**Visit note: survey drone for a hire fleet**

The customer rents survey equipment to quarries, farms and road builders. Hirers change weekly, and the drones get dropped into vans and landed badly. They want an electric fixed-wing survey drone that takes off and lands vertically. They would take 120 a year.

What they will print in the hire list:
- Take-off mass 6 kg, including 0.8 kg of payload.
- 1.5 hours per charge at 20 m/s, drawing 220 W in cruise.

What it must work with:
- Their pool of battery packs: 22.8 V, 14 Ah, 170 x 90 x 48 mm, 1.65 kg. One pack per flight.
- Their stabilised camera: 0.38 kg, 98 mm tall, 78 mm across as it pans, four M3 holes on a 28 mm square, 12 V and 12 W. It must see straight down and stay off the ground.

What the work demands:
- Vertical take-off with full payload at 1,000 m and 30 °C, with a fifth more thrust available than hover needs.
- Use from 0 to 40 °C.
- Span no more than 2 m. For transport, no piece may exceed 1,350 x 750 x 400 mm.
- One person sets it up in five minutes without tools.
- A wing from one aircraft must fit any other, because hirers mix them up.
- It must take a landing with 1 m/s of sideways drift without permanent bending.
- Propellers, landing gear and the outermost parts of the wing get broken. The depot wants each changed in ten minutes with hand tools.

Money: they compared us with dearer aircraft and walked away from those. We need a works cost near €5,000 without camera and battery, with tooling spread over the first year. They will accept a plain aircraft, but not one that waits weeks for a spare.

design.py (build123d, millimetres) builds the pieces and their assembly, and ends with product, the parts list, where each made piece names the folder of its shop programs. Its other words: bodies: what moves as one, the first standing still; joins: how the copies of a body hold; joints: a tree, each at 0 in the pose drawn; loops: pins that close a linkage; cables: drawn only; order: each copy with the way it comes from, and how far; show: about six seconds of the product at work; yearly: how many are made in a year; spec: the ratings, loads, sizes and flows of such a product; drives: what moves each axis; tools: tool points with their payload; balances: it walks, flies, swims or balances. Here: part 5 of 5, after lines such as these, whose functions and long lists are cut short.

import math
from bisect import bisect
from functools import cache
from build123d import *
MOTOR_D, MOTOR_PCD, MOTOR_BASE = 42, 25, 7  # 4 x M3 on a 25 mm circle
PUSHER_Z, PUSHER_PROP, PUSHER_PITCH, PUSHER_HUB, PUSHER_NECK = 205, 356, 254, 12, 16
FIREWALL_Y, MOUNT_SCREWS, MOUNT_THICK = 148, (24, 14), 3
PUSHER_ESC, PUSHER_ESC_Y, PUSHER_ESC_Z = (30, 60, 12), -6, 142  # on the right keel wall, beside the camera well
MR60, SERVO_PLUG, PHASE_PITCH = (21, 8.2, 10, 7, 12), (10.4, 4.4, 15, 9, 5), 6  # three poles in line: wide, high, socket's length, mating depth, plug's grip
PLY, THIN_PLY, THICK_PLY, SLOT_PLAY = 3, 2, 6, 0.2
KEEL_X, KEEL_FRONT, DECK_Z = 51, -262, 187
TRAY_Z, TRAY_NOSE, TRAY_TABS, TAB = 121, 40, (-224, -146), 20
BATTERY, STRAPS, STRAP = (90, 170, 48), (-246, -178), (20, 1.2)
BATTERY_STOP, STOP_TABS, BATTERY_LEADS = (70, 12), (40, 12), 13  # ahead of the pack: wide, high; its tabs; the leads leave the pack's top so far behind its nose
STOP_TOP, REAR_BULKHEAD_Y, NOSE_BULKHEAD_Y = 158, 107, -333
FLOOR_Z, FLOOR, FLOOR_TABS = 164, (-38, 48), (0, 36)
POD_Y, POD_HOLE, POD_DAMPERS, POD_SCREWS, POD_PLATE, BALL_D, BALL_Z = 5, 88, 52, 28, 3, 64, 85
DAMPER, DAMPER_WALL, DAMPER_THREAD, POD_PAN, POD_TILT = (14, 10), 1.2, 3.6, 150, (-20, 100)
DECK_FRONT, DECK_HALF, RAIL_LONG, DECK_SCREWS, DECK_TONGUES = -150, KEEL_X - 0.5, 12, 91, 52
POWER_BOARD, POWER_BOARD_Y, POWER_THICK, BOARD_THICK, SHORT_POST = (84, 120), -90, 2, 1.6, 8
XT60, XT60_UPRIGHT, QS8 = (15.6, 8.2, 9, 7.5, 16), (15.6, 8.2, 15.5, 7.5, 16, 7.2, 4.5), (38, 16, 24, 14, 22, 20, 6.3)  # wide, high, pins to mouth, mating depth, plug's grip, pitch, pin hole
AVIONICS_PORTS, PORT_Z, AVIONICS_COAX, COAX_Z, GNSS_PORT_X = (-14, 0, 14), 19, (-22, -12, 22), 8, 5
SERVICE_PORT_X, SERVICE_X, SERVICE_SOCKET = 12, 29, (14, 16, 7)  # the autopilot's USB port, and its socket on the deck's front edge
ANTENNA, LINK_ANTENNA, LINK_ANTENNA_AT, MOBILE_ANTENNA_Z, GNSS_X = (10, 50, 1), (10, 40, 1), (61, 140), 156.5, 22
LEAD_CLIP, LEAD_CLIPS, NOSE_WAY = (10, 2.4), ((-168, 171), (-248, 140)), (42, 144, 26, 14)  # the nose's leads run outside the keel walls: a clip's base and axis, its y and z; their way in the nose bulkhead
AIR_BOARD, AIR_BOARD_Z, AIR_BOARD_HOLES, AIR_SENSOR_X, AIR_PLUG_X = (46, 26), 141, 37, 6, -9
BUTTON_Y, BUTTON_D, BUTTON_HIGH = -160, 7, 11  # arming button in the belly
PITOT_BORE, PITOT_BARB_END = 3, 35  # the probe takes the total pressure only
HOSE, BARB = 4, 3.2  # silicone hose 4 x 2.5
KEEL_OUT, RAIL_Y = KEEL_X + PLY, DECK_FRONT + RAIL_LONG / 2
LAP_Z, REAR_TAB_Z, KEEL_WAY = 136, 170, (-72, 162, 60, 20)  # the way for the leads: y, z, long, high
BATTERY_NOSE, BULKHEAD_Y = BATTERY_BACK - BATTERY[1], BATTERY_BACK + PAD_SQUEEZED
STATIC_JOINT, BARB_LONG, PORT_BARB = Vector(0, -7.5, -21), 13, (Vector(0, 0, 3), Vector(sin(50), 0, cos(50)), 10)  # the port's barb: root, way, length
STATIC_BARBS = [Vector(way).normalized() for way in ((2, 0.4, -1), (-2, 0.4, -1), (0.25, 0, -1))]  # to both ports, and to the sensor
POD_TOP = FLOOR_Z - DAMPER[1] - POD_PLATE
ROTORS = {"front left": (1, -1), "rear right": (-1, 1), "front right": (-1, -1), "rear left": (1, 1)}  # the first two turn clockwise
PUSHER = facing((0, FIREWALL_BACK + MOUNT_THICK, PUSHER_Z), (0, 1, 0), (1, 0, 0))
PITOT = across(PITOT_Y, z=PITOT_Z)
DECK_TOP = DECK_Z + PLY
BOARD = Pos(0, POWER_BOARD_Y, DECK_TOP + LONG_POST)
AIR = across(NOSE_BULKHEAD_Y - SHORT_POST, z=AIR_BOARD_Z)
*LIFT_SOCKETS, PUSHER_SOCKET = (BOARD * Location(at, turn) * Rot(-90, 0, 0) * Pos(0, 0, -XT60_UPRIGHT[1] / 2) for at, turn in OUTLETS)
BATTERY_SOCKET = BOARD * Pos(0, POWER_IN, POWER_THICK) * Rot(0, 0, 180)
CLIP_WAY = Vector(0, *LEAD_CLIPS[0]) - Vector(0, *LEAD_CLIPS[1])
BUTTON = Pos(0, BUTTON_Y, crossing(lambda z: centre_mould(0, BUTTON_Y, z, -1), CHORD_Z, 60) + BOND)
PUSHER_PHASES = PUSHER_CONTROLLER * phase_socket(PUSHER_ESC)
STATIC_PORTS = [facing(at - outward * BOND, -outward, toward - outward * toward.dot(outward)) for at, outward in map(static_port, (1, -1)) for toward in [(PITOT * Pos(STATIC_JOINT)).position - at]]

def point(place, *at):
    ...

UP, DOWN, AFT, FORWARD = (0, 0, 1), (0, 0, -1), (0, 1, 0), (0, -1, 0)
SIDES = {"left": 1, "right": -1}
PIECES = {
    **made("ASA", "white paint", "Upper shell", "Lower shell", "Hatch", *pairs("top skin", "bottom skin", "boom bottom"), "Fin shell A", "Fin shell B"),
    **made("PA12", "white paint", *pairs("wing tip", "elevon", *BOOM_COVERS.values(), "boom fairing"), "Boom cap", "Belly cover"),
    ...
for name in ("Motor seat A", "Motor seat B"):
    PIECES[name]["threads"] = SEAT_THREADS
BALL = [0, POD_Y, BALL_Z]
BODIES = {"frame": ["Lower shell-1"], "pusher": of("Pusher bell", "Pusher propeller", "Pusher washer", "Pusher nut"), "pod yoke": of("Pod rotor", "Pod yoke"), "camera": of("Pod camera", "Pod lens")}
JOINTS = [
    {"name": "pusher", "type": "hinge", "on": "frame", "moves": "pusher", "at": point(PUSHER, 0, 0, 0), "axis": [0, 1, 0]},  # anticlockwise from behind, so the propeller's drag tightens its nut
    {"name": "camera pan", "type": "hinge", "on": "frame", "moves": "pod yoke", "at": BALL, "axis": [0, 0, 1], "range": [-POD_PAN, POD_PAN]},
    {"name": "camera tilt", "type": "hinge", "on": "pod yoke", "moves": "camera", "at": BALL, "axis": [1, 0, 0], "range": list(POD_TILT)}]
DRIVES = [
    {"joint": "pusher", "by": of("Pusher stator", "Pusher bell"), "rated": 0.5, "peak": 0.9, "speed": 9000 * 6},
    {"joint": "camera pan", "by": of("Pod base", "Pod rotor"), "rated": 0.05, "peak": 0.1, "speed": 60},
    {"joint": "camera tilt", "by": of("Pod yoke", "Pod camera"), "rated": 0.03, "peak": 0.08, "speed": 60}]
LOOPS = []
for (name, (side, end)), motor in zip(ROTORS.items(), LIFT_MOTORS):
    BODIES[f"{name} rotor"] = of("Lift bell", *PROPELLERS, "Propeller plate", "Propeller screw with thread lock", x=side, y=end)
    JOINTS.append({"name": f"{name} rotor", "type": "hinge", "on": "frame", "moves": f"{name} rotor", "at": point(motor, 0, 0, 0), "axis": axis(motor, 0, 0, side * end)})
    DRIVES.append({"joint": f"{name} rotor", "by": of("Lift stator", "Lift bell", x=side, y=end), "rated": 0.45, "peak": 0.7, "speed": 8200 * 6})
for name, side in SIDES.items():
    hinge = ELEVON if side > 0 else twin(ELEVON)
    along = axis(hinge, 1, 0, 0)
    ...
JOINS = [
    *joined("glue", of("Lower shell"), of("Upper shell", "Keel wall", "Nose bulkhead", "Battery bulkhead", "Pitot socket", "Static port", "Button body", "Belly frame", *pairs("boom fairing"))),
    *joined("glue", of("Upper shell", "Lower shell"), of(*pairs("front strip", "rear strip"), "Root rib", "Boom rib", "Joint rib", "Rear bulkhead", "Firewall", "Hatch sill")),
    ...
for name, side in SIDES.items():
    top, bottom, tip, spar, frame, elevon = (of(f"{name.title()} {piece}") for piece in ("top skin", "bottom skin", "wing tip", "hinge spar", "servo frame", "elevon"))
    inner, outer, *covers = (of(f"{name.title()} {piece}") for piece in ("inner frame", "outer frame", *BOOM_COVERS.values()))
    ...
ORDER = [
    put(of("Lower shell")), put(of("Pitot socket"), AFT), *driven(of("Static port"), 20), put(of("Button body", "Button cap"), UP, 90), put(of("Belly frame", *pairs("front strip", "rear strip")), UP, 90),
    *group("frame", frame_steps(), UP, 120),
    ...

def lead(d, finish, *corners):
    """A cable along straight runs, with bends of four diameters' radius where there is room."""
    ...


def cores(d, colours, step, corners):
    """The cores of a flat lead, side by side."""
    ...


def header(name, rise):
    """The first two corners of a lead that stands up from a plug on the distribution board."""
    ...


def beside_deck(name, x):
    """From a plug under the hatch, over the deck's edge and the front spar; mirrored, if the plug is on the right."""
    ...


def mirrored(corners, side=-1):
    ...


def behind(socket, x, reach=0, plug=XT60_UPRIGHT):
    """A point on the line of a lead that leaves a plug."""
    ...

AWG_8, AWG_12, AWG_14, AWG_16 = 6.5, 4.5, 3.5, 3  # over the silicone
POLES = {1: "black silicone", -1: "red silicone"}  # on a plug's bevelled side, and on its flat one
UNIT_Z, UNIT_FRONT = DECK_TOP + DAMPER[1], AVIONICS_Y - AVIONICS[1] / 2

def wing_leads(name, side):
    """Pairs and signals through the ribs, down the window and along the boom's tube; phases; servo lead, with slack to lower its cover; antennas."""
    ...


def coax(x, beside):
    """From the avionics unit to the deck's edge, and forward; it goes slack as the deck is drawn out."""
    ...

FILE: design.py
def fuselage_leads():
    leads, port_y, port_z, esc_x = [], UNIT_FRONT - 6, UNIT_Z + PORT_Z, PUSHER_ESC[2] / 2 - KEEL_X
    esc_y, exit_y, way_y = PUSHER_ESC_Y - PUSHER_ESC[1] / 2, BATTERY_NOSE + BATTERY_LEADS, KEEL_WAY[0] - 24
    for pin, colour in POLES.items():
        x, _, z = behind(BATTERY_SOCKET, pin * QS8[5] / 2, plug=QS8)
        leads.append(lead(AWG_8, colour, *(behind(BATTERY_SOCKET, pin * QS8[5] / 2, reach, QS8) for reach in (0, 25)), (x, exit_y + 45, z - 19), (x, exit_y, z - 19), (x, exit_y, TRAY_Z + PLY + BATTERY[2])))
        (x, y, _), z = behind(PUSHER_SOCKET, pin * XT60_UPRIGHT[5] / 2), PUSHER_ESC_Z - 4 * pin
        leads.append(lead(AWG_12, colour, behind(PUSHER_SOCKET, pin * XT60_UPRIGHT[5] / 2), (x, y, z), (-16, y + 11, z), (esc_x, y + 11, z), (esc_x, esc_y, z)))  # behind the plugs' handles
    leads.append(lead(1.6, "white plastic", *mirrored(beside_deck("pusher", 58)), (-58, way_y, 172), (-58, -76, 166), (esc_x, -76, 166), (esc_x, -76, PUSHER_ESC_Z + 11), (esc_x, esc_y, PUSHER_ESC_Z + 11)))
    for way in (-1, 0, 1):
        x = way * (AWG_14 + 0.3)
        leads.append(lead(AWG_14, "black silicone", *(behind(PUSHER_PHASES, -way * PHASE_PITCH, reach, MR60) for reach in (0, 14)), (1.6 * x, REAR_BULKHEAD_Y - 11, FLOOR_Z - 6), (x, FIREWALL_Y - 14, 168),
                          *(point(PUSHER, x, down, 4) for down in (PUSHER_Z - 168, MOTOR_D / 2 - 0.5))))
    for name, x in (("avionics power", AVIONICS_PORTS[0]), ("avionics signals", AVIONICS_PORTS[2])):
        leads.append(lead(2.6, "black plastic", *header(name, port_z - BOARD.position.Z - POWER_THICK - 4), (x, port_y, port_z)))
    under, service = DECK_TOP + DAMPER[1] / 2, DECK_TOP + SERVICE_SOCKET[2] / 2
    pod_loop = [(2, POD_Y - 10, under), (2, POD_Y + 25, 182), (38, POD_Y + 25, 178), (38, POD_Y - 15, 175), (12, POD_Y - 15, 175), (3, POD_Y, 172), (3, POD_Y, POD_TOP)]  # lets the pod down 110 mm, out of the belly
    leads += [
        lead(2.4, "black plastic", (0, port_y, port_z), (0, port_y - 10, port_z), (0, port_y - 10, under), *mirrored(pod_loop)),
        lead(2, "red plastic", *header("camera", 7), (26, port_y - 10.5, port_z - 1), (24, port_y - 10.5, under + 2), (8, port_y + 2, under), *pod_loop),
        lead(2, "grey plastic", (SERVICE_PORT_X, UNIT_FRONT - 4, UNIT_Z + COAX_Z), (SERVICE_PORT_X, port_y - 7, UNIT_Z + COAX_Z), (SERVICE_PORT_X, port_y - 13, service), (45, port_y - 18, service),
             (45, DECK_FRONT + 27, service), (SERVICE_X, DECK_FRONT + 26, service), (SERVICE_X, DECK_FRONT + SERVICE_SOCKET[1], service))]
    clips = [tuple(Vector(KEEL_OUT + LEAD_CLIP[1], *at) + CLIP_WAY.normalized() * reach) for at, reach in zip(LEAD_CLIPS, (12, -12))]
    beside_battery = [*clips, (51, NOSE_BULKHEAD_Y + 8, NOSE_WAY[1]), (49, NOSE_BULKHEAD_Y - 6, NOSE_WAY[1])]
    leads.append(lead(1.1, "black plastic", *mirrored([*coax(-AVIONICS_COAX[1], 56.5), *beside_battery, (40, NOSE_BULKHEAD_Y - 6, MOBILE_ANTENNA_Z - 2), (34, NOSE_BULKHEAD_Y - 0.7, MOBILE_ANTENNA_Z), (ANTENNA[1] / 2, NOSE_BULKHEAD_Y - 0.7, MOBILE_ANTENNA_Z)])))
    leads.append(lead(2.4, "black plastic", *header("airspeed", 12), (clips[0][0], DECK_FRONT + 4, 214), (clips[0][0], DECK_FRONT + 4, 184), *beside_battery, (40, NOSE_BULKHEAD_Y - 24, AIR_BOARD_Z - 4),
                      *(point(AIR, x, y, 23) for x, y in ((20, -13), (AIR_PLUG_X, -13))), point(AIR, AIR_PLUG_X, 0, 14), point(AIR, AIR_PLUG_X, 0, BOARD_THICK + 4)))
    button_z = BUTTON.position.Z + BUTTON_HIGH - 3
    to_button = [*beside_deck("arming", 58), (58, way_y, 167), (44, way_y, 165), (44, way_y - 10, 122), (22, BULKHEAD_Y + 10, 110), (18, BULKHEAD_Y - 8, 109), (0, BUTTON_Y + 18, button_z), (0, BUTTON_Y + 5.4, button_z)]
    leads += [lead(d, finish, *corners) for d, finish, corners in cores(1, ("white", "black"), (0.9, 0.9, 0), to_button)]

    def barb(place, root, way, long):
        return [point(place, *(Vector(root) + Vector(way) * reach)) for reach in (long, long + 6)]
    *side_barbs, sensor_barb = (barb(PITOT, STATIC_JOINT, way, BARB_LONG) for way in STATIC_BARBS)
    for start, x in ((barb(PITOT, (0, 0, 0), DOWN, PITOT_BARB_END), -2.3), (sensor_barb, 2.3)):  # total and static pressure
        leads.append(lead(HOSE, "clear silicone", *start, *(point(AIR, AIR_SENSOR_X + x, 0, BOARD_THICK + z) for z in (17, 10))))
    return leads + [lead(HOSE, "clear silicone", *start, *barb(port, *PORT_BARB)[::-1]) for start, port in zip(side_barbs, STATIC_PORTS)]


product = {
    "name": "Fixed-wing VTOL survey drone",
    "yearly": 120,
    "balances": True,
    "pieces": PIECES,
    "bodies": BODIES,
    "joins": JOINS,
    "joints": JOINTS,
    "loops": LOOPS,
    "drives": DRIVES,
    "tools": [{"on": "Damper plate-1", "at": BALL, "payload_kg": 0.8}],
    # 22.8 V: battery, 8 AWG pair and QS8 (40 A in hover, 115 A with all motors at their rated torque, 185 A for seconds at their peaks) to the distribution board, which measures current and voltage.
    #   From it four 14 AWG pairs on XT60 (9 to 12 A in hover, 35 A peak) to the lift controllers, and a 12 AWG pair on XT60 (9 A in cruise, 45 A peak) to the pusher's;
    #   each controller has a two-core signal lead from the board and three phases on MR60 to its motor (16 AWG, the pusher's 14), and needs no encoder or brake.
    # 5 V 3 A, twice: two converters on the board to the avionics unit; either alone carries it. Through a diode each, both also feed the current amplifier,
    #   the arming button's pull-up and, behind a 50 mA resettable fuse, the airspeed board, on a sheathed four-core lead with its I2C.
    # 5 V 3 A, twice more: a converter for each elevon servo, on a three-core lead through the wing's plug and the servo's own.
    # 12 V 3 A: a fifth converter to the camera pod; its control and video lead goes to the avionics unit.
    # Two satellite receivers, each with a compass, have a CAN and 5 V lead each from the avionics unit; three coaxial leads join it to the upright link antennas and the 4G antenna in the nose.
    # A USB lead brings the autopilot's service port to a socket under the hatch, for logs, settings and firmware.
    # The arming button in the belly, on a pair to the board, enables the motors' signals; the battery plug cuts all.
    # The fuselage is vented from belly to tail, so what lies in it is sealed or varnished itself.
    "cables": [*fuselage_leads(), *(cable for name, side in SIDES.items() for cable in wing_leads(name, side))],
    "order": ORDER,
    "show": [
        {"move": {f"{name} rotor": 1800 for name in ROTORS}, "seconds": 1.5, "steady": True},
        {"move": {**{f"{name} rotor": 3600 for name in ROTORS}, "pusher": 1440, "left servo": -20, "right servo": -20}, "seconds": 1.5, "steady": True},
        {"move": {"pusher": 2880, "left servo": 22, "right servo": -22, "camera tilt": 80}, "seconds": 1.2, "steady": True},
        {"move": {"pusher": 4320, "left servo": -22, "right servo": 22, "camera pan": 90, "camera tilt": 45}, "seconds": 1.2, "steady": True},
        {"move": {**{f"{name} rotor": 5040 for name in ROTORS}, "left servo": 0, "right servo": 0, "camera pan": 0, "camera tilt": 0}, "seconds": 1.2, "steady": True}],
    "spec": {"size": [1800, None, None], "grams": 6000, "volts": 22.8, "watts": 220, "run_hours": 1.5},
}
